**Background**

Water laboratories count bacteria by drawing samples through membrane filters. Doing this one sample at a time is slow. They need a three-branch vacuum filtration manifold: a bench unit with three funnels over a common drain, leading by one hose to a trap flask and pump. It is a premium product, bought to last for many years, though cost still counts. We expect to build 1,000 a year.

**Goals**

- Filter three samples of 300 mL at once. Each branch can be shut off alone, and its state is plain at a glance.
- Take standard membranes of 47 and 50 mm, with at least 11 cm² open to flow.
- Funnels come off by hand, without tools. Closing one takes 2 N m at most and must not wrinkle the membrane. A rough 5 N m must not loosen anything else.
- A shut-off handle moves with 20 N at most and survives a 70 N push at either end of its travel.
- Each sample is covered against dust.

**Constraints**

- Vacuum up to 100 kPa, through hose of 8 mm bore.
- No passage narrower than 4 mm between filter support and hose. The common drain can be brushed out.
- Steam at 121 °C for 30 minutes, fully assembled except for the membranes. Wiped with 70% ethanol. Nothing wetted may rust or shed.
- At most 420 mm long, 120 mm deep and 280 mm high, to suit the autoclave, and 5 kg empty.
- Must not tip over on a 10 degree slope with full funnels.
- With the unit held, 50 N sideways on a funnel's rim must not bend anything.
- The maker is a small stainless steel machining and fabrication shop. It has no press for deep drawing, and money for one small, simple production tool.

---

**What the loads are**

Full vacuum on 11 cm² or more of filter is the first load. With a 40 mm opening the area is 12.6 cm², and 0.1 MPa on that is 126 N on each support. Vacuum hardly troubles the pipework. The hands do: 50 N at a funnel's rim, 5 N m on its closure, 70 N on a handle. Steam rules out most plastics and any joint that relies on grease.

**Three stations in 420 mm**

I stack each station straight up: drain, shut-off, filter, funnel. The drain is a level 304 tube, 32 mm across with a 2 mm wall, between two end plates that serve as feet and handles. A solid 32 mm bar with a 12 mm hole would need no welded ends, but over the same 278 mm it adds about 1.1 kg, and the unit would pass 5 kg.

The stations stand 105 mm apart. The lids are 79 mm across, which leaves 26 mm between them for fingers. A 90 mm pitch would leave 11 mm. A 140 mm pitch would lengthen the unit by 70 mm, to about 436 mm.

The cup is 73 mm across and 92 mm high, with a 1 mm wall. Its straight part alone holds about 320 mL. A 60 mm cup of the same total volume would need about 44 mm more height and bring the unit to 292 mm.

The end plates are 100 x 94 x 10 mm, each with an 86 x 22 mm hand slot. The tube must not roll in them under top-heavy funnels, so each welded end boss carries two flats that fit a keyed hole. A screwed cap clamps the plate against the boss. One cap is blind and the other carries the hose barb. Unscrewing both opens the tube for a brush. Each cap seals with an O-ring on a nose inboard of its thread, so the thread stays dry.

**Closing a funnel without turning it**

A funnel screwed straight onto its base would drag its seal round on the wet membrane. A separate clamp avoids that, but is a loose piece to lose at every station. I use a lock ring that spins on the funnel's foot, held there by a flat snap ring with a PTFE coat. One hand holds the funnel while the other turns the ring.

The thread is M60 with three starts of 2 mm pitch, so one turn gives 6 mm and frees the funnel. A single start would need three turns. The lead angle is atan(6 / (π x 58.7)), or 1.9 degrees, so friction holds it shut. The foot lands steel on steel on the base, which fixes the seal's squeeze: a 2 mm silicone cord goes to 1.65 mm, or 17.5%, over the last 21 degrees of turn.

**Carrying a wet membrane**

A sintered disc would support the membrane well, but its pores are hard to clean. I machine the support from 304. Fifteen concentric V-grooves, 1 mm wide at 1.25 mm pitch, lead to six slits with channels below. The worst section runs along two opposite channels and leaves a hub 7 mm wide. If that hub took all the bending, about 390 N mm on 66 mm³, it would see 6 MPa.

The support's rim lies directly on the base, so vacuum cannot draw it away from the funnel's seal. Its skirt carries a second O-ring. The face is flat, and the foot's 50.4 mm recess takes both membrane sizes. A notch reaches 1 mm under a 47 mm disc, for forceps.

**A shut-off that shows its state**

A needle valve takes several turns and does not show its state. A plug cock is quick but wants grease. I choose a quarter-turn ball valve in a hexagonal body, 20 mm across flats: lever down is open, level is shut. The ball floats between two PTFE seats, and an EPDM O-ring behind each follows up when the PTFE creeps. A screwed retainer presses the stack together from the top port. The stem goes in from inside and is kept there by its collar.

Two lugs under the lever meet the ends of tracks in the body. A push of 70 N at the 23 mm tip is 1.6 N m, or 146 N on each lug. That is 21 MPa in shear, but about 58 MPa where the lug's end bears, so this needs a test on levers that have been through the autoclave.

The valve sits on a taper-threaded stub with PTFE tape. This seals anywhere from one to two turns past hand-tight, so all levers can face one way. Valve and base are tightened to 15 N m, three times what a rough hand puts into the lock.

**Making 1,000 a year**

- **Turned from 304, then milled or broached where needed:** bosses, caps, stubs, the valves' steel parts, bases, supports, feet, lock rings and lids. Most threads end in reliefs.
- **Plates:** laser-cut, with the keyed hole milled. Before the milling, a clamp foot cut from 6 mm plate is welded inside each.
- **Drain tube:** sawn from stock and drilled.
- **Cups:** spun from sheet, over a former we turn ourselves. Drawing needs a press we lack, and a rolled cup has a long seam to polish. Spinning asks for generous radii.
- **Levers:** moulded in 30% glass-filled polypropylene. They take the one production tool, so they have draft, a cored blade and no side actions.
- **Seats:** turned from PTFE rod.
- **Snap rings:** bent from flat 301 spring wire and coated.
- **Bought:** O-rings, M3 lever screws, G-clamps and membranes.

**Order of assembly**

Stubs and bosses are welded to the tube in a jig, polished, passivated and leak-tested. Plates and caps go on at a flat table. Each valve takes its lower seat, stem, ball, upper seat, retainer and lever, in that order. The valves go on the stubs and the bases into the valves, then the supports. Cup and foot are welded from inside. The snap ring goes into the foot, the lock ring is pushed over it, and the upper O-ring is tucked in last.

**Check against the brief**

- **Volume:** met, 320 mL in the straight part of each cup, for samples of 300 mL.
- **Filter:** met, 12.6 cm² open against 11 cm²; 47 and 50 mm discs both fit.
- **Size:** met, 367 x 100 x 248 mm within 420 x 120 x 280 mm.
- **Mass:** met, 4.69 kg of the 5 kg allowed, without the G-clamps.
- **Slope:** met. The flat under each plate reaches 42 mm from the centre, so at 10 degrees the centre of mass would have to be 238 mm up, near the lids.
- **Passage and brushing:** met. The narrowest bore is 5 mm, in the stub, above the limit of 4 mm, and both caps come out.
- **Branch state, tool-free funnels, dust covers:** met. The lever turns 90 degrees, one turn of the ring frees a funnel, and each lid's skirt reaches 6.5 mm down over the rim.
- **Closing torque:** estimated at 1.4 N m; to be tested, also with wet gloves, since the ring is smooth.
- **Wrinkling:** to be tested.
- **Rough 5 N m:** the 15 N m on the joints below is ample when fresh, but what the stub's taped thread keeps after repeated steaming isn't shown. Its loosening torque is to be measured then.
- **Handle force:** estimated at 15 N; to be tested.
- **70 N on a handle:** to be tested, as above.
- **50 N at the rim:** 9.2 N m at the stub's thread root gives 63 MPa, and 7.2 N m at the base's neck gives 58 MPa, on top of about 86 MPa from tightening, against a yield of about 200 MPa. The tube wall round the stub's weld and the cup's thin bottom are to be tested.
- **Vacuum:** the tube sees under 1 MPa; tightness is tested on every unit.
- **Hose:** the 9 mm crests stretch an 8 mm bore by an eighth; grip to be tested.
- **Steam and ethanol:** the materials suit both; the levers are to be tested over repeated cycles.
- **Rust and shedding:** not shown. The welds of cup and foot must be passivated like the tube's, and the PTFE seats and tape checked for shreds after long use.
- **Long life:** not shown. The lock's threads run dry, 304 on 304, and can gall. The ring needs a galling-resistant steel, proved by repeated closing.
- **Cost:** not costed; parts and labour must be priced before release.

Some weak spots stay open, and the buyer has yet to be asked about them. The outlet is central, so that one turned cap can clamp, seal and drain, and some 60 mL stays in the tube until the G-clamps are taken off and the unit is tipped. A shut valve traps vacuum under the membrane, so the pump must be vented with the valves open before a funnel comes off. That interrupts the other branches; a vent below each support would cure it, but isn't in the model yet. The lock ring cannot be taken off its foot again.

**Clamped to the bench**

Standing free and empty, the unit tips at about 8 N sideways on a rim (46 N x 42 / 247), and could fall off the bench onto someone's feet. So a clamp foot, 84 x 30 x 6 mm, is welded inside each end plate, level with its bottom edge. Outside the plate it would be in the way of the cap's spanner. Two 75 mm G-clamps go in the box, one for each foot; the model leaves them out. They grip from the front, 30 mm from the unit's centre, on a bench whose edge is open underneath, and come off for the autoclave. The instructions forbid use without them.

A pull forward of 50 N at a rim is the worst. It makes 12.35 N m, of which the weight takes 1.93. The other 10.4 N m, over the 12 mm from clamp to front edge, is 870 N. An M10 clamp screw turned to 2 N m presses with about 1 kN, so even one clamp could hold it. Its foot would then see 13 N m on 180 mm³, or 73 MPa, with only 30 mm of the foot's width at work.

design.py (build123d, millimetres) builds the pieces and their assembly, and ends with product, the parts list, where each made piece names the folder of its shop programs. Its other words: bodies: what moves as one, the first standing still; joins: how the copies of a body hold; joints: a tree, each at 0 in the pose drawn; flexible: thin and springy; stops: copies that meet at the end of a range; order: each copy with the way it comes from, and how far; show: about six seconds of the product at work; prop: only held or worked on; yearly: how many are made in a year; spec: the ratings, loads, sizes and flows of such a product.

FILE: design.py
"""Three-branch stainless steel vacuum filtration manifold with 300 mL spin-lock funnels."""
from math import cos, degrees, radians, sin, tan

from build123d import *


EDGE = 0.5  # chamfer on handled edges
BREAK = 0.2  # chamfer on narrow faces
LEAD_IN = 0.9  # chamfer at the start of a thread
BORE = 6.4  # passage through base and valve
G14, G14_PITCH, G14_CORE, G14_FLANKS = 13.16, 1.337, 11.8, 55  # ISO 228 G1/4, and ISO 7 R1/4 in Rp1/4
G14_NECK, G14_RELIEF_D, G14_RELIEF, PORT_DEPTH = 11.2, 13.4, 2.15, 11.5
R14_GAUGE, R14_L, R14_TAPER = 6, 9.7, 1 / 16  # ISO 7 R1/4: hand-tight length, useful length and taper

# O-rings (EPDM 70 and silicone 50 Shore A) as (bore, cord), and the heights that they are squeezed to
CAP_SEAL, SEAT_SEAL, BASE_SEAL, STEM_SEAL, FILTER_SEAL = (9, 1.5), (9, 1), (13, 1.5), (5, 1.2), (41, 2)
PORT_GLAND, SEAT_GLAND, FILTER_GLAND = 1.2, 0.8, 1.65
SEAL_RAMP = 1  # length of the lead-in of a bore that takes an O-ring

# Frame
PITCH, SPAN, TUBE_Z = 105, 310, 32
STATIONS = (-PITCH, 0, PITCH)
PLATE_W, PLATE_H, PLATE_T, PLATE_R, PLATE_ROUND = 100, 94, 10, 8, 1
GRIP_L, GRIP_W, GRIP_Y = 86, 22, 41
CLAMP_FOOT_L, CLAMP_FOOT_T = 30, 6  # room for a G-clamp's pad between the plate and the first funnel
KEY_D, KEY_AF, KEY_R, KEY_PLAY, KEY_L = 26, 23, 3.5, 0.2, 9.2  # flats keep the tube from rolling
TUBE_D, TUBE_WALL, BRANCH_D = 32, 2, 13  # wall and holes
BOSS_COLLAR, PLUG_D, PLUG_L, PLUG_MOUTH = 16, 27.7, 1, 26  # the plug only centres a butt weld, and melts into it
TUBE_L = SPAN - 2 * BOSS_COLLAR
GLAND_D, GLAND_FROM, GLAND_TO, BOSS_RELIEF_D = 11.5, -7, -13, 14.4  # the cap seals inboard of its thread, which stays dry
CAP_D, CAP_T, CAP_AF, CAP_TURN = 36, 6.5, 32, 35  # a spanner tightens the caps to 20 N m
STUD_D, STUD_PITCH, STUD_THREAD, STUD_L, STUD_NECK, STUD_RELIEF = 14, 1.5, 15.5, 23, 11.8, 3  # M14x1.5
NOSE_D, NOSE_GROOVE_D, NOSE_GROOVE_Z, NOSE_GROOVE_W = GLAND_D - 0.1, GLAND_D - 2 * PORT_GLAND, -21.5, 2
BARB_TIP, BARB_ROOT, BARB_CREST, BARB_BORE = 7.6, 8, 9, 6  # for vacuum hose of 8 mm bore
BARB_PLAIN, BARB_PITCH, BARBS = 5.5, 4.5, 4
BARB_END = CAP_T + BARB_PLAIN + BARBS * BARB_PITCH
STUB_D = 13.5  # 1/4 inch pipe
SADDLE = ((21.5, 11.5), (16.5, 16), (STUB_D, 20.5))  # (diameter, height); the weld's blend is turned on the stub
SADDLE_APEX = 22  # a 90 degree cone thins the foot, so that the weld goes right through
VALVE_RISE = 31  # from the tube's axis to the valve
STUB_END = VALVE_RISE + R14_GAUGE + 2  # one and a half turns past hand-tight
STUB_TIP = G14 - R14_GAUGE * R14_TAPER
TAPER_END = STUB_END - (STUB_D - STUB_TIP) / R14_TAPER
STUB_BORE = 5  # leaves wall under the thread for a push on the funnel

# Ball valve
VALVE_AF, VALVE_L, VALVE_BEVEL, BALL_Z = 20, 43, 30, 20
VALVE_TURN = 55  # all levers face one way: on PTFE tape the taper is tight anywhere from one to two turns past hand-tight
MOUTH_D = 17
BALL_D, BALL_L, SLOT_W, SLOT_FLOOR = 11.5, 9.2, 2.5, 4  # the slot is square to the bore: shut, the ball floats onto its seat
SEAT_D, SEAT_T, SEAT_BACK, SEAT_PRELOAD = 11.75, 2.1, 6.3, 0.05  # an O-ring behind each seat follows up its creep
RETAINER_L, RETAINER_KEY = 6, 6  # tightened to 3 N m against the shoulder at the chamber's mouth
STEM_HOLE, STEM_D, STEM_AF, STEM_END = 7, 6.95, 5, 14.5  # heights count from the ball's centre
TANG_D, TANG_W, TANG_Z = 5, 2.4, 4.2
COLLAR_D, COLLAR_ROOM, COLLAR_Z, COLLAR_TOP = 8.3, 8.5, 5.9, 6.7
SEAL_LEAD_IN = 0.3  # for the stem O-ring, which enters from inside
STEM_GROOVE_Z, STEM_GROOVE_W = 7.5, 1.5
SCREW_D, SCREW_CORE, SCREW_L, SCREW_HEAD_D, SCREW_HEAD_H = 3, 2.5, 10, 5.6, 2.4  # ISO 7045 M3x10
TAP_DEPTH, PILOT_DEPTH = 4.5, 6
SWING, LUG_R, LUG_W, LUG_ARC, LUG_H, TRACK_W, TRACK_DEPTH = 90, 5.5, 2.1, 18, 1.5, 2.5, 1.6  # quarter-turn stops
TRACK_ARC = SWING + LUG_ARC - degrees((TRACK_W - LUG_W) / LUG_R)
LEVER_Z, LEVER_H, LEVER_W, LEVER_REACH, LEVER_HEEL, LEVER_ROUND = 10.3, 14, 8.8, 23, 4.5, 0.6
HUB_D, HUB_RIM, HUB_TOP_D, HUB_H, HEEL_FOOT, HEEL_H = 18, 2.5, 7, 10.5, 9.5, 4
DRAFT, CORE_DRAFT = 1.5, 3
SOCKET_PLAY, SCREW_HOLE, SINK_D, SINK_DEPTH = 0.2, 3.4, 5.9, 3  # socket and screw hole
POCKET_W, POCKET_FROM, POCKET_TO, POCKET_DEPTH = 4.8, 7, 21, 12

# Base and support; heights count from the top of the valve
BASE_NECK_D, BASE_NECK_H, DISH_D, RIM_Z, RIM_TOP = 19, 9, 50, 16.5, 22.5  # low enough to lie inside the lock ring
SHANK_L = 10
BASE_KEY, BASE_KEY_Z, BASE_PILOT_Z = 8, 5, 3  # a hex key tightens the base to 15 N m, so that the lock cannot undo it
LOCK_D, LOCK_PITCH, LOCK_STARTS, LOCK_LEAD_IN = 60, 2, 3, 1.4  # M60xPh6P2 on the base's rim: one turn frees the funnel
LOCK_LEAD = LOCK_STARTS * LOCK_PITCH
LOCK_CREST, LOCK_ROOT, LOCK_FLAT = 59.8, 57.2, LOCK_PITCH / 8  # class 6e leaves play, since it runs dry
OPEN_D, SEAT_BORE = 40, 50.4  # filter 47: open part, and a recess in the funnel that also takes 50 mm discs
WELL_D, FLOOR_Z, DRAIN_Z = 45, 17.2, 12
SUPPORT_D, SUPPORT_T = 50, 9
SKIRT_D, SKIRT_H = WELL_D - 0.2, 5  # seals in the base's well; upside down it holds the lock ring off its thread
SKIRT_GROOVE_D, SKIRT_GROOVE_Z, SKIRT_GROOVE_W = WELL_D - 2 * FILTER_GLAND, 1, 2.65
RINGS, RING_PITCH, RING_W = 15, 1.25, 1  # concentric 90 degree grooves drain four fifths of the open part
RING_RADII = [(OPEN_D - RING_W) / 2 - k * RING_PITCH for k in range(RINGS)]
SPOKES, SPOKE_W, SPOKE_DEPTH, SPOKE_FROM, SPOKE_TO = 6, 1, 1.5, 2.2, 19.3  # slits across the grooves
CHANNEL_W, CHANNEL_DEPTH, CHANNEL_FROM, CHANNEL_TO = 4, 7.7, 5.5, 17.5  # they open the slits from below
MEMBRANE_D, MEMBRANE_T = 47, 0.15
NOTCH_D, NOTCH_DEPTH, NOTCH_R = 16, 1.5, 22.5  # lets forceps under the membrane's edge, outside the seal
SUPPORT_Z = RIM_TOP - SKIRT_H
MEMBRANE_Z = SUPPORT_Z + SUPPORT_T

# Spin lock; heights count from the lock ring's lower face
LOCK_Z, COUPLING_D, LOCK_H = 13, 65, 15
LOCK_CLEAR_D, LIP_D, LIP_Z, LIP_RAMP = 60.4, LOCK_D - LOCK_PITCH, 12.5, 1.4  # the ramp closes the snap ring as the lock ring is pushed on
THREAD_TOP = RIM_TOP - LOCK_Z
THREAD_START = THREAD_TOP - LOCK_LEAD
SNAP_W, SNAP_T, SNAP_ARC = 2.5, 1, 340  # flat wire; it carries the ring's pull into the funnel
SNAP_R = (LOCK_CLEAR_D - SNAP_W) / 2

# Funnel; heights count from the foot's lower face, which lands on the base's rim when the lock is tight
SPIGOT_D, SPIGOT_H = LIP_D - 0.2, LOCK_H - THREAD_TOP + 0.2
FLANGE_T, NECK_D, NECK_H = 9, 49, 11.5
FLANGE_TOP = SPIGOT_H + FLANGE_T
NECK_TOP = FLANGE_TOP + NECK_H
THROAT_D, REGISTER_D, CUP_HOLE = 45, 46.8, 47  # the register centres the cup, and is welded flush with it from inside
SNAP_GROOVE_D, SNAP_GROOVE_Z, SNAP_GROOVE_W = SPIGOT_D - 2 * SNAP_W, LIP_Z - SNAP_T - THREAD_TOP, 1.1
DOVETAIL_MOUTH, DOVETAIL_SLOPE, DOVETAIL_DEPTH = 43.8, 30, 1.5  # grips the O-ring's outside, the harder when hot
DOVETAIL_D = DOVETAIL_MOUTH + 2 * DOVETAIL_DEPTH * tan(radians(DOVETAIL_SLOPE))
ROOF_Z = MEMBRANE_Z + MEMBRANE_T + FILTER_GLAND - RIM_TOP
LAND_Z = ROOF_Z - DOVETAIL_DEPTH
CUP_D, CUP_H, CUP_T = 73, 92, 1  # wall
CUP_FLAT_D, CUP_SLOPE, CUP_KNEE_R, CUP_SHOULDER_R = 51, 25, 4, 10
LID_D, LID_H, LID_BORE, LID_T = 79, 8, 74, 1.5
VENTS, VENT_D, VENT_DEPTH = 3, 4, 0.6  # inside the lid: they let air in over the rim
VENT_R = (CUP_D - CUP_T) / 2


def disc(d, z0, z1, mode=Mode.ADD):
    """A cylinder on the z axis."""
    with Locations((0, 0, (z0 + z1) / 2)):
        Cylinder(d / 2, abs(z1 - z0), mode=mode)


def bore(d, z0, z1):
    disc(d, z0, z1, Mode.SUBTRACT)


def turned(*corners, mode=Mode.ADD):
    """Revolves an outline of (diameter, z) corners, closed along the z axis."""
    closed = [(0, corners[0][1]), *corners, (0, corners[-1][1])]
    revolve(Face(Wire.make_polygon([(d / 2, 0, z) for d, z in closed])), Axis.Z, mode=mode)


def rims(builder, *places):
    """The circular edges at each (diameter, z)."""
    circles = builder.edges().filter_by(GeomType.CIRCLE)
    return [e for e in circles for d, z in places if abs(2 * e.radius - d) + abs(e.arc_center.Z - z) < 1e-3]


def keyed(d, across_flats, corner=0):
    """A circle with two flats, square to x."""
    with BuildSketch() as outline:
        Circle(d / 2)
        Rectangle(across_flats, 2 * d, mode=Mode.INTERSECT)
        if corner:
            fillet(outline.vertices(), corner)
    return outline.sketch


def stop_arcs(middle, arc, width):
    """Two opposite curved slots round the stem."""
    with BuildSketch() as outline:
        for angle in (middle, middle + 180):
            with BuildLine(mode=Mode.PRIVATE):
                path = CenterArc((0, 0), LUG_R, angle - arc / 2, arc)
            SlotArc(path, width)
    return outline.sketch


def lock_thread(root_d, mouth_d, z):
    """Cuts all starts of the spin lock's 60 degree thread, for one lead upward from a groove that crosses +x at z."""
    half = LOCK_FLAT / 2 + abs(mouth_d - root_d) / 2 * tan(radians(30))
    corners = [(root_d / 2, 0, -LOCK_FLAT / 2), (root_d / 2, 0, LOCK_FLAT / 2), (mouth_d / 2, 0, half), (mouth_d / 2, 0, -half)]
    one_turn = Solid.sweep(Face(Wire.make_polygon(corners)), Edge.make_helix(LOCK_LEAD, LOCK_LEAD, root_d / 2), is_frenet=True)
    for k in range(-LOCK_STARTS, LOCK_STARTS + 1):
        add(Pos(0, 0, z + k * LOCK_PITCH) * one_turn, mode=Mode.SUBTRACT)


def make_end_plate():
    with BuildPart() as plate:
        with BuildSketch():
            with Locations((0, PLATE_H / 2 - TUBE_Z)):
                RectangleRounded(PLATE_W, PLATE_H, PLATE_R)
            with Locations((0, GRIP_Y)):
                SlotOverall(GRIP_L, GRIP_W, mode=Mode.SUBTRACT)
        extrude(amount=PLATE_T)
        fillet(plate.edges().filter_by(Plane.XY), PLATE_ROUND)
        extrude(keyed(KEY_D, KEY_AF, KEY_R), PLATE_T, mode=Mode.SUBTRACT)
    return plate.part


def make_clamp_foot():
    # Welded inside an end plate and clamped to the bench, since a light knock tips the free unit
    with BuildPart() as foot:
        with BuildSketch():
            with Locations((0, CLAMP_FOOT_T / 2 - TUBE_Z)):
                Rectangle(PLATE_W - 2 * PLATE_R, CLAMP_FOOT_T)
        extrude(amount=-CLAMP_FOOT_L)
        chamfer([e for e in foot.edges() if e.center().Z < -EDGE], EDGE)
    return foot.part


def make_drain_tube():
    with BuildPart() as tube:
        with BuildSketch(Plane.YZ):
            Circle(TUBE_D / 2)
            Circle(TUBE_D / 2 - TUBE_WALL, mode=Mode.SUBTRACT)
        extrude(amount=TUBE_L / 2, both=True)
        with Locations(*[(x, 0, 0) for x in STATIONS]):
            bore(BRANCH_D, 0, TUBE_D)
    return tube.part


def make_end_boss():
    with BuildPart() as boss:
        inner_end = -BOSS_COLLAR - PLUG_L
        disc(PLUG_D, inner_end, -BOSS_COLLAR)
        disc(TUBE_D, -BOSS_COLLAR, 0)
        extrude(keyed(KEY_D - KEY_PLAY, KEY_AF - KEY_PLAY, KEY_R), KEY_L)
        bore(STUD_D, GLAND_FROM, KEY_L)
        bore(BOSS_RELIEF_D, GLAND_FROM, GLAND_FROM + STUD_RELIEF)
        # The cone empties the tube when the unit is tipped toward the barb.
        turned((PLUG_MOUTH, inner_end), (GLAND_D, GLAND_TO), (GLAND_D, GLAND_FROM - SEAL_RAMP), (GLAND_D + 2 * EDGE, GLAND_FROM), mode=Mode.SUBTRACT)
    return boss.part


def make_blind_cap():
    # Closes the far end of the tube and clamps its plate
    with BuildPart() as cap:
        disc(CAP_D, 0, CAP_T)
        disc(STUD_NECK, -STUD_RELIEF, 0)
        disc(STUD_D, -STUD_THREAD, -STUD_RELIEF)
        disc(NOSE_D, -STUD_L, -STUD_THREAD)
        bore(STUD_D, NOSE_GROOVE_Z, NOSE_GROOVE_Z + NOSE_GROOVE_W)
        disc(NOSE_GROOVE_D, -STUD_L, -STUD_THREAD)
        chamfer(rims(cap, (CAP_D, 0), (CAP_D, CAP_T), (NOSE_D, -STUD_L)), EDGE)
        chamfer(rims(cap, (STUD_D, -STUD_THREAD)), LEAD_IN)
        Box(CAP_AF, 2 * CAP_D, 2 * STUD_L, mode=Mode.INTERSECT)
    return cap.part


def barb_outline():
    """The nipple's corners as (diameter, z), from its tip to the cap."""
    corners = [(BARB_TIP, BARB_END)]
    for k in range(1, BARBS + 1):
        corners += [(BARB_CREST, BARB_END - k * BARB_PITCH + EDGE), (BARB_CREST, BARB_END - k * BARB_PITCH), (BARB_ROOT, BARB_END - k * BARB_PITCH)]
    return [*corners, (BARB_ROOT, CAP_T)]


def make_barb_cap():
    with BuildPart() as cap:
        add(make_blind_cap())
        turned(*barb_outline())
        bore(BARB_BORE, -STUD_L, BARB_END)
    return cap.part


def make_stub():
    with BuildPart() as stub:
        with BuildSketch(Plane.XZ):
            with BuildLine():
                foot = ThreePointArc(*[(d / 2, z) for d, z in SADDLE])
                Polyline(foot @ 1, (STUB_D / 2, TAPER_END), (STUB_TIP / 2, STUB_END), (0, STUB_END), (0, SADDLE[0][1]), foot @ 0)
            make_face()
        revolve(axis=Axis.Z)
        chamfer(rims(stub, (STUB_TIP, STUB_END)), LEAD_IN)
        bore(STUB_BORE, 0, STUB_END)
        turned((2 * SADDLE_APEX, 0), (STUB_BORE, SADDLE_APEX - STUB_BORE / 2), mode=Mode.SUBTRACT)
        Cylinder(TUBE_D / 2, TUBE_D, rotation=(0, 90, 0), mode=Mode.SUBTRACT)
    return stub.part


def make_valve_body():
    with BuildPart() as body:
        with BuildSketch():
            RegularPolygon(VALVE_AF / 2, 6, major_radius=False)
        extrude(amount=VALVE_L)
        face_d, over_d = VALVE_AF - EDGE, 1.2 * VALVE_AF
        drop = (over_d - face_d) / 2 * tan(radians(VALVE_BEVEL))
        turned((face_d, 0), (over_d, drop), (over_d, VALVE_L - drop), (face_d, VALVE_L), mode=Mode.INTERSECT)
        bore(BORE, 0, VALVE_L)
        bore(G14, 0, PORT_DEPTH)
        bore(G14_RELIEF_D, PORT_DEPTH - G14_RELIEF, PORT_DEPTH)
        bore(G14_CORE, BALL_Z - SEAT_BACK, VALVE_L)
        bore(G14, BALL_Z + SEAT_BACK, VALVE_L)
        bore(G14_RELIEF_D, BALL_Z + SEAT_BACK, BALL_Z + SEAT_BACK + G14_RELIEF)
        bore(MOUTH_D, VALVE_L - PORT_GLAND, VALVE_L)
        stem_plane = Plane.XZ.shift_origin((0, 0, BALL_Z))
        with Locations(stem_plane):
            bore(STEM_HOLE, 0, VALVE_AF)
            bore(COLLAR_ROOM, 0, COLLAR_TOP)
        with Locations(stem_plane.offset(COLLAR_TOP + SEAL_LEAD_IN / 2)):
            Cone(STEM_HOLE / 2 + SEAL_LEAD_IN, STEM_HOLE / 2, SEAL_LEAD_IN, mode=Mode.SUBTRACT)
        tracks = stem_plane.offset(VALVE_AF / 2) * stop_arcs(90, TRACK_ARC, TRACK_W)
        extrude(tracks, TRACK_DEPTH, dir=(0, 1, 0), mode=Mode.SUBTRACT)
    return body.part


def make_ball():
    with BuildPart() as ball:
        Sphere(BALL_D / 2)
        disc(2 * BALL_D, -BALL_L / 2, BALL_L / 2, Mode.INTERSECT)
        bore(BORE, -BALL_D, BALL_D)
        with Locations((0, -SLOT_FLOOR - BALL_D / 2, 0)):
            Box(BALL_D, BALL_D, SLOT_W, mode=Mode.SUBTRACT)
    return ball.part


def make_seat():
    with BuildPart() as seat:
        disc(SEAT_SEAL[0], 0, SEAT_GLAND)
        disc(SEAT_D, SEAT_GLAND, SEAT_T)
        bore(BORE, 0, SEAT_T)
        with Locations((0, 0, SEAT_BACK + SEAT_PRELOAD)):
            Sphere(BALL_D / 2, mode=Mode.SUBTRACT)
    return seat.part


def make_retainer():
    with BuildPart() as retainer:
        disc(G14, 0, RETAINER_L)
        chamfer(rims(retainer, (G14, 0)), BREAK)
        with BuildSketch():
            RegularPolygon(RETAINER_KEY / 2, 6, major_radius=False)
        extrude(amount=RETAINER_L, mode=Mode.SUBTRACT)
    return retainer.part


def make_stem():
    with BuildPart() as stem:
        extrude(Pos(0, 0, TANG_Z) * Rot(0, 0, 90) * keyed(TANG_D, TANG_W), COLLAR_Z - TANG_Z)
        disc(COLLAR_D, COLLAR_Z, COLLAR_TOP)
        disc(STEM_D, COLLAR_TOP, VALVE_AF / 2)
        bore(COLLAR_D, STEM_GROOVE_Z, STEM_GROOVE_Z + STEM_GROOVE_W)
        disc(STEM_SEAL[0], COLLAR_TOP, VALVE_AF / 2)
        extrude(Plane.XY.offset(VALVE_AF / 2) * keyed(STEM_D, STEM_AF), STEM_END - VALVE_AF / 2)
        bore(SCREW_CORE, STEM_END - PILOT_DEPTH, STEM_END)
        bore(SCREW_D, STEM_END - TAP_DEPTH, STEM_END)
    return stem.part


def make_lever():
    # Moulded in glass-filled PP: it goes through the autoclave on its valve.
    with BuildPart() as lever:
        with BuildSketch():
            with Locations((0, (HEEL_FOOT - LEVER_REACH) / 2)):
                Rectangle(LEVER_W, HEEL_FOOT + LEVER_REACH)
        extrude(amount=LEVER_H, taper=DRAFT)
        heel = Plane((0, LEVER_HEEL, LEVER_H), z_dir=(0, LEVER_H - HEEL_H, HEEL_FOOT - LEVER_HEEL))
        split(bisect_by=heel, keep=Keep.BOTTOM)
        fillet([e for e in lever.edges() if e.center().Z > EDGE], LEVER_ROUND)
        turned((HUB_D, 0), (HUB_D - 2 * HUB_RIM * tan(radians(CORE_DRAFT)), HUB_RIM), (HUB_TOP_D, HUB_H))
        with BuildSketch():  # the blade is cored
            with Locations((0, -(POCKET_FROM + POCKET_TO) / 2)):
                SlotOverall(POCKET_TO - POCKET_FROM, POCKET_W, rotation=90)
        extrude(amount=POCKET_DEPTH, taper=CORE_DRAFT, mode=Mode.SUBTRACT)
        fillet(lever.edges().filter_by_position(Axis.Z, POCKET_DEPTH - 0.01, POCKET_DEPTH + 0.01), 2 * LEVER_ROUND)
        socket = Plane.XY.offset(STEM_END - LEVER_Z) * keyed(STEM_D + SOCKET_PLAY, STEM_AF + SOCKET_PLAY)
        extrude(socket, LEVER_Z - STEM_END, taper=-DRAFT, mode=Mode.SUBTRACT)
        floor, slope = LEVER_H - SINK_DEPTH, 2 * tan(radians(DRAFT))
        turned((SCREW_HOLE + floor * slope, 0), (SCREW_HOLE, floor), (SINK_D, floor), (SINK_D + SINK_DEPTH * slope, LEVER_H), mode=Mode.SUBTRACT)
        lugs = stop_arcs(90 + SWING / 2, LUG_ARC, LUG_W)
        extrude(lugs, LUG_H, dir=(0, 0, -1), taper=DRAFT)
    return lever.part


def make_base():
    with BuildPart() as base:
        turned((BASE_NECK_D, 0), (BASE_NECK_D, BASE_NECK_H), (DISH_D, RIM_Z), (LOCK_CREST, RIM_Z), (LOCK_CREST, RIM_TOP))
        disc(G14, -PORT_GLAND, 0)
        disc(G14_NECK, -SHANK_L, 0)
        disc(G14, -SHANK_L, -PORT_GLAND - G14_RELIEF)
        turned((BORE, -SHANK_L), (BORE, DRAIN_Z), (WELL_D, FLOOR_Z), (WELL_D, RIM_TOP - SEAL_RAMP), (WELL_D + 2 * EDGE, RIM_TOP), mode=Mode.SUBTRACT)
        chamfer(rims(base, (G14, -SHANK_L), (LOCK_CREST, RIM_Z)), LEAD_IN)
        chamfer(rims(base, (LOCK_CREST, RIM_TOP)), LOCK_LEAD_IN)
        chamfer(rims(base, (BASE_NECK_D, 0)), BREAK)
        bore(BASE_KEY, BASE_PILOT_Z, FLOOR_Z)
        with BuildSketch(Plane.XY.offset(BASE_KEY_Z)):
            RegularPolygon(BASE_KEY / 2, 6, major_radius=False)
        extrude(amount=FLOOR_Z - BASE_KEY_Z, mode=Mode.SUBTRACT)
        lock_thread(LOCK_ROOT, LOCK_D, RIM_Z)
    return base.part


def make_support():
    # Its rim lies on the base, steel on steel, so that vacuum cannot draw it away from the funnel's seal.
    with BuildPart() as support:
        disc(SKIRT_GROOVE_D, 0, SKIRT_H)
        disc(SKIRT_D, 0, SKIRT_GROOVE_Z)
        disc(SKIRT_D, SKIRT_GROOVE_Z + SKIRT_GROOVE_W, SKIRT_H)
        disc(SUPPORT_D, SKIRT_H, SUPPORT_T)
        chamfer(rims(support, (SUPPORT_D, SKIRT_H), (SUPPORT_D, SUPPORT_T)), EDGE)
        chamfer(rims(support, (SKIRT_D, 0)), BREAK)
        with BuildSketch(Plane.XZ):
            with Locations(*[(radius, SUPPORT_T) for radius in RING_RADII]):
                RegularPolygon(RING_W / 2, 4)
        revolve(axis=Axis.Z, mode=Mode.SUBTRACT)
        with BuildSketch(Plane.XY.offset(SUPPORT_T)):
            with PolarLocations((SPOKE_FROM + SPOKE_TO) / 2, SPOKES):
                SlotCenterToCenter(SPOKE_TO - SPOKE_FROM, SPOKE_W)
        extrude(amount=-SPOKE_DEPTH, mode=Mode.SUBTRACT)
        with BuildSketch():
            with PolarLocations((CHANNEL_FROM + CHANNEL_TO) / 2, SPOKES):
                SlotCenterToCenter(CHANNEL_TO - CHANNEL_FROM, CHANNEL_W)
        extrude(amount=CHANNEL_DEPTH, mode=Mode.SUBTRACT)
        with Locations((0, NOTCH_R + NOTCH_D / 2, 0)):
            bore(NOTCH_D, SUPPORT_T - NOTCH_DEPTH, SUPPORT_T)
    return support.part


def make_lock_ring():
    # Spins on the funnel's foot and draws it onto the base, while the funnel is held still on the membrane.
    with BuildPart() as ring:
        disc(COUPLING_D, 0, LIP_Z)
        bore(LIP_D, 0, LIP_Z)
        # A plain mouth squares the ring before its thread bites.
        turned((LOCK_CLEAR_D, 0), (LOCK_CLEAR_D, THREAD_START), (LIP_D, THREAD_START + LEAD_IN), mode=Mode.SUBTRACT)
        bore(LOCK_CLEAR_D, THREAD_TOP, LIP_Z)
        lock_thread(LOCK_D, LIP_D - BREAK, THREAD_START + LOCK_PITCH / 2)
        disc(COUPLING_D, LIP_Z, LOCK_H)
        bore(LIP_D, LIP_Z, LOCK_H)
        chamfer(rims(ring, (COUPLING_D, 0), (COUPLING_D, LOCK_H), (LOCK_CLEAR_D, 0)), EDGE)
        chamfer(rims(ring, (LIP_D, LOCK_H)), LIP_RAMP)
    return ring.part


def make_snap_ring():
    # PTFE-coated, so that the lock ring slides on it and does not drag the funnel round.
    with BuildPart() as ring:
        with BuildSketch(Plane.XZ):
            with Locations((SNAP_R, 0)):
                Rectangle(SNAP_W, SNAP_T)
        revolve(axis=Axis.Z, revolution_arc=SNAP_ARC)
    return ring.part


def make_funnel_foot():
    with BuildPart() as foot:
        disc(SNAP_GROOVE_D, 0, SPIGOT_H)
        disc(SPIGOT_D, 0, SNAP_GROOVE_Z)
        disc(SPIGOT_D, SNAP_GROOVE_Z + SNAP_GROOVE_W, SPIGOT_H)
        disc(COUPLING_D, SPIGOT_H, FLANGE_TOP)
        disc(NECK_D, FLANGE_TOP, NECK_TOP)
        disc(REGISTER_D, NECK_TOP, NECK_TOP + CUP_T)
        turned((SEAT_BORE, 0), (SEAT_BORE, LAND_Z), (DOVETAIL_MOUTH, LAND_Z), (DOVETAIL_D, ROOF_Z), (OPEN_D, ROOF_Z),
               (OPEN_D, FLANGE_TOP), (THROAT_D, NECK_TOP + CUP_T), mode=Mode.SUBTRACT)
        chamfer(rims(foot, (COUPLING_D, SPIGOT_H), (COUPLING_D, FLANGE_TOP), (SEAT_BORE, 0), (SPIGOT_D, 0)), EDGE)
        fillet(rims(foot, (DOVETAIL_MOUTH, LAND_Z)), BREAK)
    return foot.part


def make_funnel_cup():
    with BuildPart() as cup:
        shoulder = (CUP_D, (CUP_D - CUP_FLAT_D) / 2 * tan(radians(CUP_SLOPE)))
        turned((CUP_FLAT_D, 0), shoulder, (CUP_D, CUP_H))
        fillet(rims(cup, shoulder), CUP_SHOULDER_R)
        fillet(rims(cup, (CUP_FLAT_D, 0)), CUP_KNEE_R)
        offset(amount=-CUP_T, openings=cup.faces().sort_by(Axis.Z)[-1])
        bore(CUP_HOLE, 0, CUP_T)
        chamfer(rims(cup, (CUP_D, CUP_H), (CUP_D - 2 * CUP_T, CUP_H)), BREAK)
    return cup.part


def make_lid():
    with BuildPart() as lid:
        disc(LID_D, LID_T - LID_H, LID_T)
        bore(LID_BORE, LID_T - LID_H, 0)
        chamfer(rims(lid, (LID_D, LID_T), (LID_D, LID_T - LID_H), (LID_BORE, LID_T - LID_H)), EDGE)
        with PolarLocations(VENT_R, VENTS):
            bore(VENT_D, LID_T - LID_H, VENT_DEPTH)
    return lid.part


def make_membrane():
    with BuildPart() as membrane:
        disc(MEMBRANE_D, 0, MEMBRANE_T)
    return membrane.part


def make_o_ring(inside, cord):
    with BuildPart() as ring:
        Torus((inside + cord) / 2, cord / 2)
    return ring.part


def make_lever_screw():
    with BuildPart() as screw:
        disc(SCREW_HEAD_D, 0, SCREW_HEAD_H)
        fillet(rims(screw, (SCREW_HEAD_D, SCREW_HEAD_H)), SCREW_HEAD_H / 2)
        disc(SCREW_D, -SCREW_L, 0)
        with Locations((0, 0, SCREW_HEAD_H)):  # cross recess H1
            for angle in (0, 90):
                Box(SCREW_D, SCREW_D / 4, SCREW_D, rotation=(0, 0, angle), mode=Mode.SUBTRACT)
    return screw.part


# Heights above the bench
AT_VALVE = TUBE_Z + VALVE_RISE
AT_BALL = AT_VALVE + BALL_Z
AT_BASE = AT_VALVE + VALVE_L
AT_MEMBRANE = AT_BASE + MEMBRANE_Z
AT_LOCK = AT_BASE + LOCK_Z
AT_FOOT = AT_BASE + RIM_TOP
AT_CUP = AT_FOOT + NECK_TOP
AT_LID = AT_CUP + CUP_H
FRONT = Vector(sin(radians(VALVE_TURN)), -cos(radians(VALVE_TURN)), 0)  # along a valve's stem


def stations(z):
    return [Pos(x, 0, z) for x in STATIONS]


def valves(z):
    return [place * Rot(0, 0, VALVE_TURN) for place in stations(z)]


def stems(out):
    return [place * Rot(90, 0, 0) * Pos(0, 0, out) for place in valves(AT_BALL)]


def ends(out):
    """The blind end and the outlet end, from the plates' inner faces."""
    return [Rot(0, 0, turn) * Pos(SPAN / 2 + out, 0, TUBE_Z) * Plane.YZ.location for turn in (180, 0)]


if __name__ == "__main__":
    plate, boss, stub, base, support = make_end_plate(), make_end_boss(), make_stub(), make_base(), make_support()
    body, ball, seat, retainer, stem = make_valve_body(), make_ball(), make_seat(), make_retainer(), make_stem()
    lever, screw, membrane, lock_ring = make_lever(), make_lever_screw(), make_membrane(), make_lock_ring()
    snap_ring, foot, cup, lid = make_snap_ring(), make_funnel_foot(), make_funnel_cup(), make_lid()
    assembly = Compound(children=[
        Pos(0, 0, TUBE_Z) * make_drain_tube(),  # Drain tube-1
        *[at * boss for at in ends(0)],  # End boss
        *[at * plate for at in ends(0)],  # End plate
        *[at * make_clamp_foot() for at in ends(0)],  # Clamp foot
        *[at * make_o_ring(*CAP_SEAL) for at in ends(PLATE_T + NOSE_GROOVE_Z + NOSE_GROOVE_W / 2)],  # Cap O-ring
        ends(PLATE_T)[0] * Rot(0, 0, -CAP_TURN) * make_blind_cap(),  # Blind cap-1
        ends(PLATE_T)[1] * Rot(0, 0, CAP_TURN) * make_barb_cap(),  # Barb cap-1
        *[at * stub for at in stations(TUBE_Z)],  # Stub
        *[at * body for at in valves(AT_VALVE)],  # Valve body
        *[at * seat for at in valves(AT_BALL - SEAT_BACK)],  # Ball seat
        *[at * Rot(180, 0, 0) * seat for at in valves(AT_BALL + SEAT_BACK)],  # Ball seat
        *[at * make_o_ring(*SEAT_SEAL) for way in (-1, 1) for at in valves(AT_BALL + way * (SEAT_BACK - SEAT_GLAND / 2))],  # Seat O-ring
        *[at * ball for at in valves(AT_BALL)],  # Ball
        *[at * retainer for at in valves(AT_BALL + SEAT_BACK)],  # Retainer
        *[at * stem for at in stems(0)],  # Stem
        *[at * make_o_ring(*STEM_SEAL) for at in stems(STEM_GROOVE_Z + STEM_GROOVE_W / 2)],  # Stem O-ring
        *[at * lever for at in stems(LEVER_Z)],  # Lever
        *[at * screw for at in stems(LEVER_Z + LEVER_H - SINK_DEPTH)],  # Lever screw
        *[at * make_o_ring(*BASE_SEAL) for at in stations(AT_BASE - PORT_GLAND / 2)],  # Base O-ring
        *[at * base for at in stations(AT_BASE)],  # Base
        *[at * make_o_ring(*FILTER_SEAL) for at in stations(AT_BASE + SUPPORT_Z + SKIRT_GROOVE_Z + SKIRT_GROOVE_W / 2)],  # Filter O-ring
        *[at * support for at in stations(AT_BASE + SUPPORT_Z)],  # Support
        *[at * membrane for at in stations(AT_MEMBRANE)],  # Membrane
        *[at * make_o_ring(*FILTER_SEAL) for at in stations(AT_MEMBRANE + MEMBRANE_T + FILTER_GLAND / 2)],  # Filter O-ring
        *[at * lock_ring for at in stations(AT_LOCK)],  # Lock ring
        *[at * snap_ring for at in stations(AT_LOCK + LIP_Z - SNAP_T / 2)],  # Snap ring
        *[at * foot for at in stations(AT_FOOT)],  # Funnel foot
        *[at * cup for at in stations(AT_CUP)],  # Funnel cup
        *[at * lid for at in stations(AT_LID)],  # Lid
    ])

UP, DOWN = [0, 0, 1], [0, 0, -1]
NUMBERED = list(enumerate(STATIONS, 1))
UNLOCKED = 360


def stainless(folder, *threads):
    return {"folder": folder, "material": "stainless steel 304", "finish": "polished stainless steel", "threads": list(threads)}


def thread(male, d, pitch, z0, z1):
    return {"male": male, "d": d, "pitch": pitch, "from": [0, 0, z0], "to": [0, 0, z1]}


def o_ring(size, material):
    return {"bought": "ORING {}x{}".format(*size), "material": material}


def put(copy, way=UP, travel=40):
    return {"put": [copy], "from": way, "travel": travel}


def group(name, *steps):
    return {"group": name, "steps": list(steps)}


def end_steps(n, cap, way):
    return [
        group(f"plate {n}", put(f"End plate-{n}"), put(f"Clamp foot-{n}", -Vector(way))), put(f"@plate {n}", way),
        group(f"cap {n}", put(cap), put(f"Cap O-ring-{n}", -Vector(way))), put(f"@cap {n}", way),
    ]


def station_steps(n, x):
    return [
        group(f"stem {n}", put(f"Stem-{n}"), put(f"Stem O-ring-{n}", FRONT)),
        *[group(f"seat {k}", put(f"Ball seat-{k}"), put(f"Seat O-ring-{k}", way)) for k, way in ((n, DOWN), (n + 3, UP))],
        group(f"valve {n}", put(f"Valve body-{n}"), put(f"@seat {n}"),
              {"put": [f"@stem {n}"], "path": [FRONT * -(TANG_Z + STEM_END) / 2, [0, 0, VALVE_L]]},
              # The ball slides onto the tang in the shut position; stem and ball are then turned open together.
              {**put(f"Ball-{n}"), "turn": {"at": [x, 0, AT_BALL], "axis": -FRONT, "angle": SWING}},
              put(f"@seat {n + 3}"), put(f"Retainer-{n}"), put(f"Lever-{n}", FRONT), put(f"Lever screw-{n}", FRONT)),
        put(f"@valve {n}"),  # on PTFE tape, 15 N m or more by its hexagon
        group(f"base {n}", put(f"Base-{n}"), put(f"Base O-ring-{n}", DOWN)), put(f"@base {n}"),
        group(f"support {n}", put(f"Support-{n}"), put(f"Filter O-ring-{n}", DOWN)), put(f"@support {n}"), put(f"Membrane-{n}"),
        group(f"funnel {n}", put(f"Funnel foot-{n}"), put(f"Funnel cup-{n}"), {"put": [f"Snap ring-{n}"], "in_place": "opened"},
              put(f"Lock ring-{n}", DOWN), put(f"Filter O-ring-{n + 3}", DOWN)),
        {**put(f"@funnel {n}"), "lead": LOCK_LEAD, "at": [x, 0, AT_LOCK]}, put(f"Lid-{n}"),
    ]


def station_bodies(n):
    return {
        f"lever {n}": [f"{name}-{n}" for name in ("Lever", "Lever screw", "Stem", "Stem O-ring", "Ball")],  # the ball lags by a degree
        f"ring {n}": [f"Lock ring-{n}"],
        f"funnel {n}": [f"Funnel foot-{n}", f"Funnel cup-{n}", f"Snap ring-{n}", f"Filter O-ring-{n + 3}"],
        f"lid {n}": [f"Lid-{n}"],
        f"membrane {n}": [f"Membrane-{n}"],
    }


def station_joints(n, x):
    return [
        {"name": f"valve {n}", "type": "hinge", "on": "frame", "moves": f"lever {n}", "at": [x, 0, AT_BALL], "axis": -FRONT,
         "range": [0, SWING], "holds_by": [f"Ball seat-{n + 3}", f"Ball-{n}"]},
        {"name": f"lock {n}", "type": "screw", "on": "frame", "moves": f"ring {n}", "at": [x, 0, AT_LOCK], "axis": UP,
         "pitch": LOCK_LEAD, "range": [0, UNLOCKED], "comes_out": True, "holds_by": [f"Lock ring-{n}", f"Base-{n}"]},
        {"name": f"swivel {n}", "type": "hinge", "on": f"ring {n}", "moves": f"funnel {n}", "at": [x, 0, AT_LOCK + LIP_Z], "axis": UP,
         "holds_by": [f"Filter O-ring-{n + 3}", f"Membrane-{n}"]},
        {"name": f"lid {n}", "type": "slide", "on": f"funnel {n}", "moves": f"lid {n}", "at": [x, 0, AT_LID], "axis": UP,
         "range": [0, 30], "loose": True},
        {"name": f"membrane {n}", "type": "slide", "on": "frame", "moves": f"membrane {n}", "at": [x, 0, AT_MEMBRANE], "axis": UP,
         "range": [0, 4], "lifts_off": True, "after": {f"lock {n}": UNLOCKED}},
    ]


CAP_THREAD = thread(True, STUD_D, STUD_PITCH, -STUD_THREAD, -STUD_RELIEF)
OUTLET = [SPAN / 2 + PLATE_T + BARB_END - 1, 0, TUBE_Z]
LEVER_TIP = (stems(LEVER_Z + LEVER_H / 2)[2] * Pos(0, 3 - LEVER_REACH, 0)).position
VALVE_DRAG = [["Ball seat-3", "Ball-3"], ["Ball seat-6", "Ball-3"], ["Stem O-ring-3", "Valve body-3"], ["Retainer-3", "Ball seat-6"],
              ["Seat O-ring-3", "Ball seat-3"], ["Seat O-ring-6", "Ball seat-6"]]
RING_GRIP = [PITCH, -COUPLING_D / 2, AT_LOCK + LOCK_H / 2]
LOCK_DRAG = [["Lock ring-3", "Base-3"], ["Lock ring-3", "Snap ring-3"], ["Filter O-ring-6", "Membrane-3"]]


def act(name, joint, grip, at, hold, by, curve):
    return {"act": name, "joint": joint, "from": curve[0][0], "to": curve[-1][0], "grip": grip, "at": at, "hold": hold,
            "by": by, "curve": curve, "source": "worked"}


ACTS = [
    {"act": "lift", "grip": "End plate-2", "at": [(SPAN + PLATE_T) / 2, 0, PLATE_H - PLATE_T / 2], "by": ["weight"],
     "curve": [[0, 46], [100, 46]], "source": "worked"},
    {"act": "hose on barb", "mate": "silicone vacuum hose 8 x 14", "at": OUTLET, "hold": "End plate-2", "by": ["Barb cap-1"],
     "curve": [[0, 0], [6, 16], [12, 29], [20, 42]], "source": "worked"},
    act("shut valve", "valve 3", "Lever-3", LEVER_TIP, "Drain tube-1", VALVE_DRAG, [[0, 15], [5, 12], [SWING, 12]]),
    act("tighten lock ring", "lock 3", "Lock ring-3", RING_GRIP, "Funnel cup-3", LOCK_DRAG, [[UNLOCKED, 80], [21, 80], [10, 450], [0, 1400]]),
    act("lift lid", "lid 3", "Lid-3", [PITCH, -LID_D / 2, AT_LID - LID_T], "Funnel cup-3", ["weight"], [[0, 0.85], [30, 0.85]]),
    act("open valve", "valve 3", "Lever-3", LEVER_TIP, "Drain tube-1", VALVE_DRAG, [[SWING, 15], [SWING - 5, 12], [0, 12]]),
    # The pump is stopped and vented with the valve open, so that no vacuum is left under the membrane.
    act("undo lock ring", "lock 3", "Lock ring-3", RING_GRIP, "Funnel cup-3", LOCK_DRAG, [[0, 1100], [10, 350], [21, 80], [UNLOCKED, 80]]),
    {"act": "thin pick", "mate": "filter disc 47", "grip": "Membrane-3", "at": [PITCH, MEMBRANE_D / 2, AT_MEMBRANE], "hold": "Drain tube-1",
     "by": ["forceps", "wet cling"], "curve": [[0, 0], [2, 0.1], [20, 0]], "source": "worked"},
]

product = {
    "name": "Three-branch stainless steel vacuum filtration manifold",
    "yearly": 1000,
    "pieces": {
        "Drain tube": stainless("drain_tube"),
        "End boss": stainless("end_boss", thread(False, STUD_D, STUD_PITCH, GLAND_FROM + STUD_RELIEF, KEY_L)),
        "End plate": stainless("end_plate"),
        "Clamp foot": stainless("clamp_foot"),
        "Blind cap": stainless("blind_cap", CAP_THREAD),
        "Barb cap": stainless("barb_cap", CAP_THREAD),
        "Stub": stainless("stub", thread(True, G14, G14_PITCH, STUB_END - R14_L, STUB_END)),
        "Valve body": stainless("valve_body", thread(False, G14, G14_PITCH, 0, PORT_DEPTH - G14_RELIEF),
                                thread(False, G14, G14_PITCH, BALL_Z + SEAT_BACK + G14_RELIEF, VALVE_L - PORT_GLAND)),
        "Ball seat": {"folder": "seat", "material": "PTFE", "finish": "white plastic"},
        "Ball": stainless("ball"),
        "Retainer": stainless("retainer", thread(True, G14, G14_PITCH, 0, RETAINER_L)),
        "Stem": stainless("stem"),
        "Lever": {"folder": "lever", "material": "PP-GF30", "finish": "#1c3fc8 plastic"},
        "Base": stainless("base", thread(True, G14, G14_PITCH, -SHANK_L, -PORT_GLAND - G14_RELIEF)),
        "Support": stainless("support"),
        "Lock ring": stainless("lock_ring"),
        "Snap ring": {"folder": "snap_ring", "material": "stainless spring steel 301", "finish": "stainless steel", "flexible": True},
        "Funnel foot": stainless("funnel_foot"),
        "Funnel cup": stainless("funnel_cup"),
        "Lid": stainless("lid"),
        "Lever screw": {"bought": f"ISO7045 M{SCREW_D}x{SCREW_L}", "material": "stainless steel 304", "finish": "stainless steel"},
        "Cap O-ring": o_ring(CAP_SEAL, "rubber EPDM"),
        "Seat O-ring": o_ring(SEAT_SEAL, "rubber EPDM"),
        "Base O-ring": o_ring(BASE_SEAL, "rubber EPDM"),
        "Stem O-ring": o_ring(STEM_SEAL, "rubber EPDM"),
        "Filter O-ring": o_ring(FILTER_SEAL, "silicone"),
        "Membrane": {"bought": "membrane filter disc 47 mm, 0.45 um", "material": "cellulose ester", "finish": "white plastic", "grams": 0.1, "prop": True},
    },
    "bodies": {"frame": ["Drain tube-1"], **{name: copies for n, _ in NUMBERED for name, copies in station_bodies(n).items()}},
    "joins": [  # the wetted welds are TIG, right through the wall with argon behind, and dressed flush
        *[[f"End boss-{n}", "Drain tube-1", "weld"] for n in (1, 2)],
        *[[f"Clamp foot-{n}", f"End plate-{n}", "weld"] for n in (1, 2)],  # 3 mm fillets along the top and both ends
        *[[f"Stub-{n}", "Drain tube-1", "weld"] for n, _ in NUMBERED],
        *[[f"Funnel cup-{n}", f"Funnel foot-{n}", "weld"] for n, _ in NUMBERED],
        *[[f"Snap ring-{n}", f"Funnel foot-{n}", "snap"] for n, _ in NUMBERED],
        *[[f"Support-{n}", f"Base-{n}", "rests"] for n, _ in NUMBERED],
        *[[f"Lever screw-{n}", f"Stem-{n}", "glue"] for n, _ in NUMBERED],  # threadlocker for 150 C, on the dry side
    ],
    "joints": [joint for n, x in NUMBERED for joint in station_joints(n, x)],
    "stops": [
        *[{"joint": f"valve {n}", "at": at, "between": [f"Lever-{n}", f"Valve body-{n}"]} for n, _ in NUMBERED for at in (0, SWING)],
        *[{"joint": f"lock {n}", "at": 0, "between": [f"Funnel foot-{n}", f"Base-{n}"]} for n, _ in NUMBERED],
    ],
    "order": [
        {"put": ["Drain tube-1"]}, *[put(f"Stub-{n}") for n, _ in NUMBERED], put("End boss-1", [-1, 0, 0]), put("End boss-2", [1, 0, 0]),
        *end_steps(1, "Blind cap-1", [-1, 0, 0]), *end_steps(2, "Barb cap-1", [1, 0, 0]),
        *[step for n, x in NUMBERED for step in station_steps(n, x)],
    ],
    "show": [
        {"move": {f"valve {n}": SWING for n, _ in NUMBERED}, "seconds": 1},
        {"move": {"lock 3": UNLOCKED, "swivel 3": -UNLOCKED}, "seconds": 1},
        {"move": {"lock 3": 0, "swivel 3": 0}, "seconds": 1},
        {"move": {f"lid {n}": 30 for n, _ in NUMBERED}, "seconds": 0.8},
        {"move": {f"lid {n}": 0 for n, _ in NUMBERED}, "seconds": 0.8},
        *[{"move": {f"valve {n}": 0}, "seconds": 0.6} for n, _ in NUMBERED],
    ],
    "spec": {
        "size": [SPAN + 2 * PLATE_T + CAP_T + BARB_END, PLATE_W, AT_LID + LID_T], "grams": 4690,
        "mates": [["Support-3", "filter 47"], ["Membrane-3", "filter disc 47"]],
        "wetted": [f"{name}-1" for name in (
            "Lid", "Funnel cup", "Funnel foot", "Filter O-ring", "Support", "Base", "Base O-ring", "Valve body", "Retainer", "Ball seat", "Ball",
            "Stem", "Stem O-ring", "Seat O-ring", "Stub", "Drain tube", "End boss", "Cap O-ring", "Blind cap", "Barb cap")],
        "meets": ["water", "ethanol", "autoclave"], "range_c": [4, 121], "bar": -1,
        "loads": [{"on": "Support-2", "newtons": 125, "way": DOWN}, {"in": "Drain tube-1", "bar": -1},
                  {"joint": "valve 3", "newton_metres": 1.6}, {"joint": "lock 3", "newton_metres": 5}],
        "flows": [{"of": "water", "bar": -1, "in": [x, 0, AT_CUP], "out": OUTLET, "bore": STUB_BORE,
                   "open": {f"valve {n}": 0}, "shut": {f"valve {n}": SWING}} for n, x in NUMBERED],
        "acts": ACTS,
    },
}
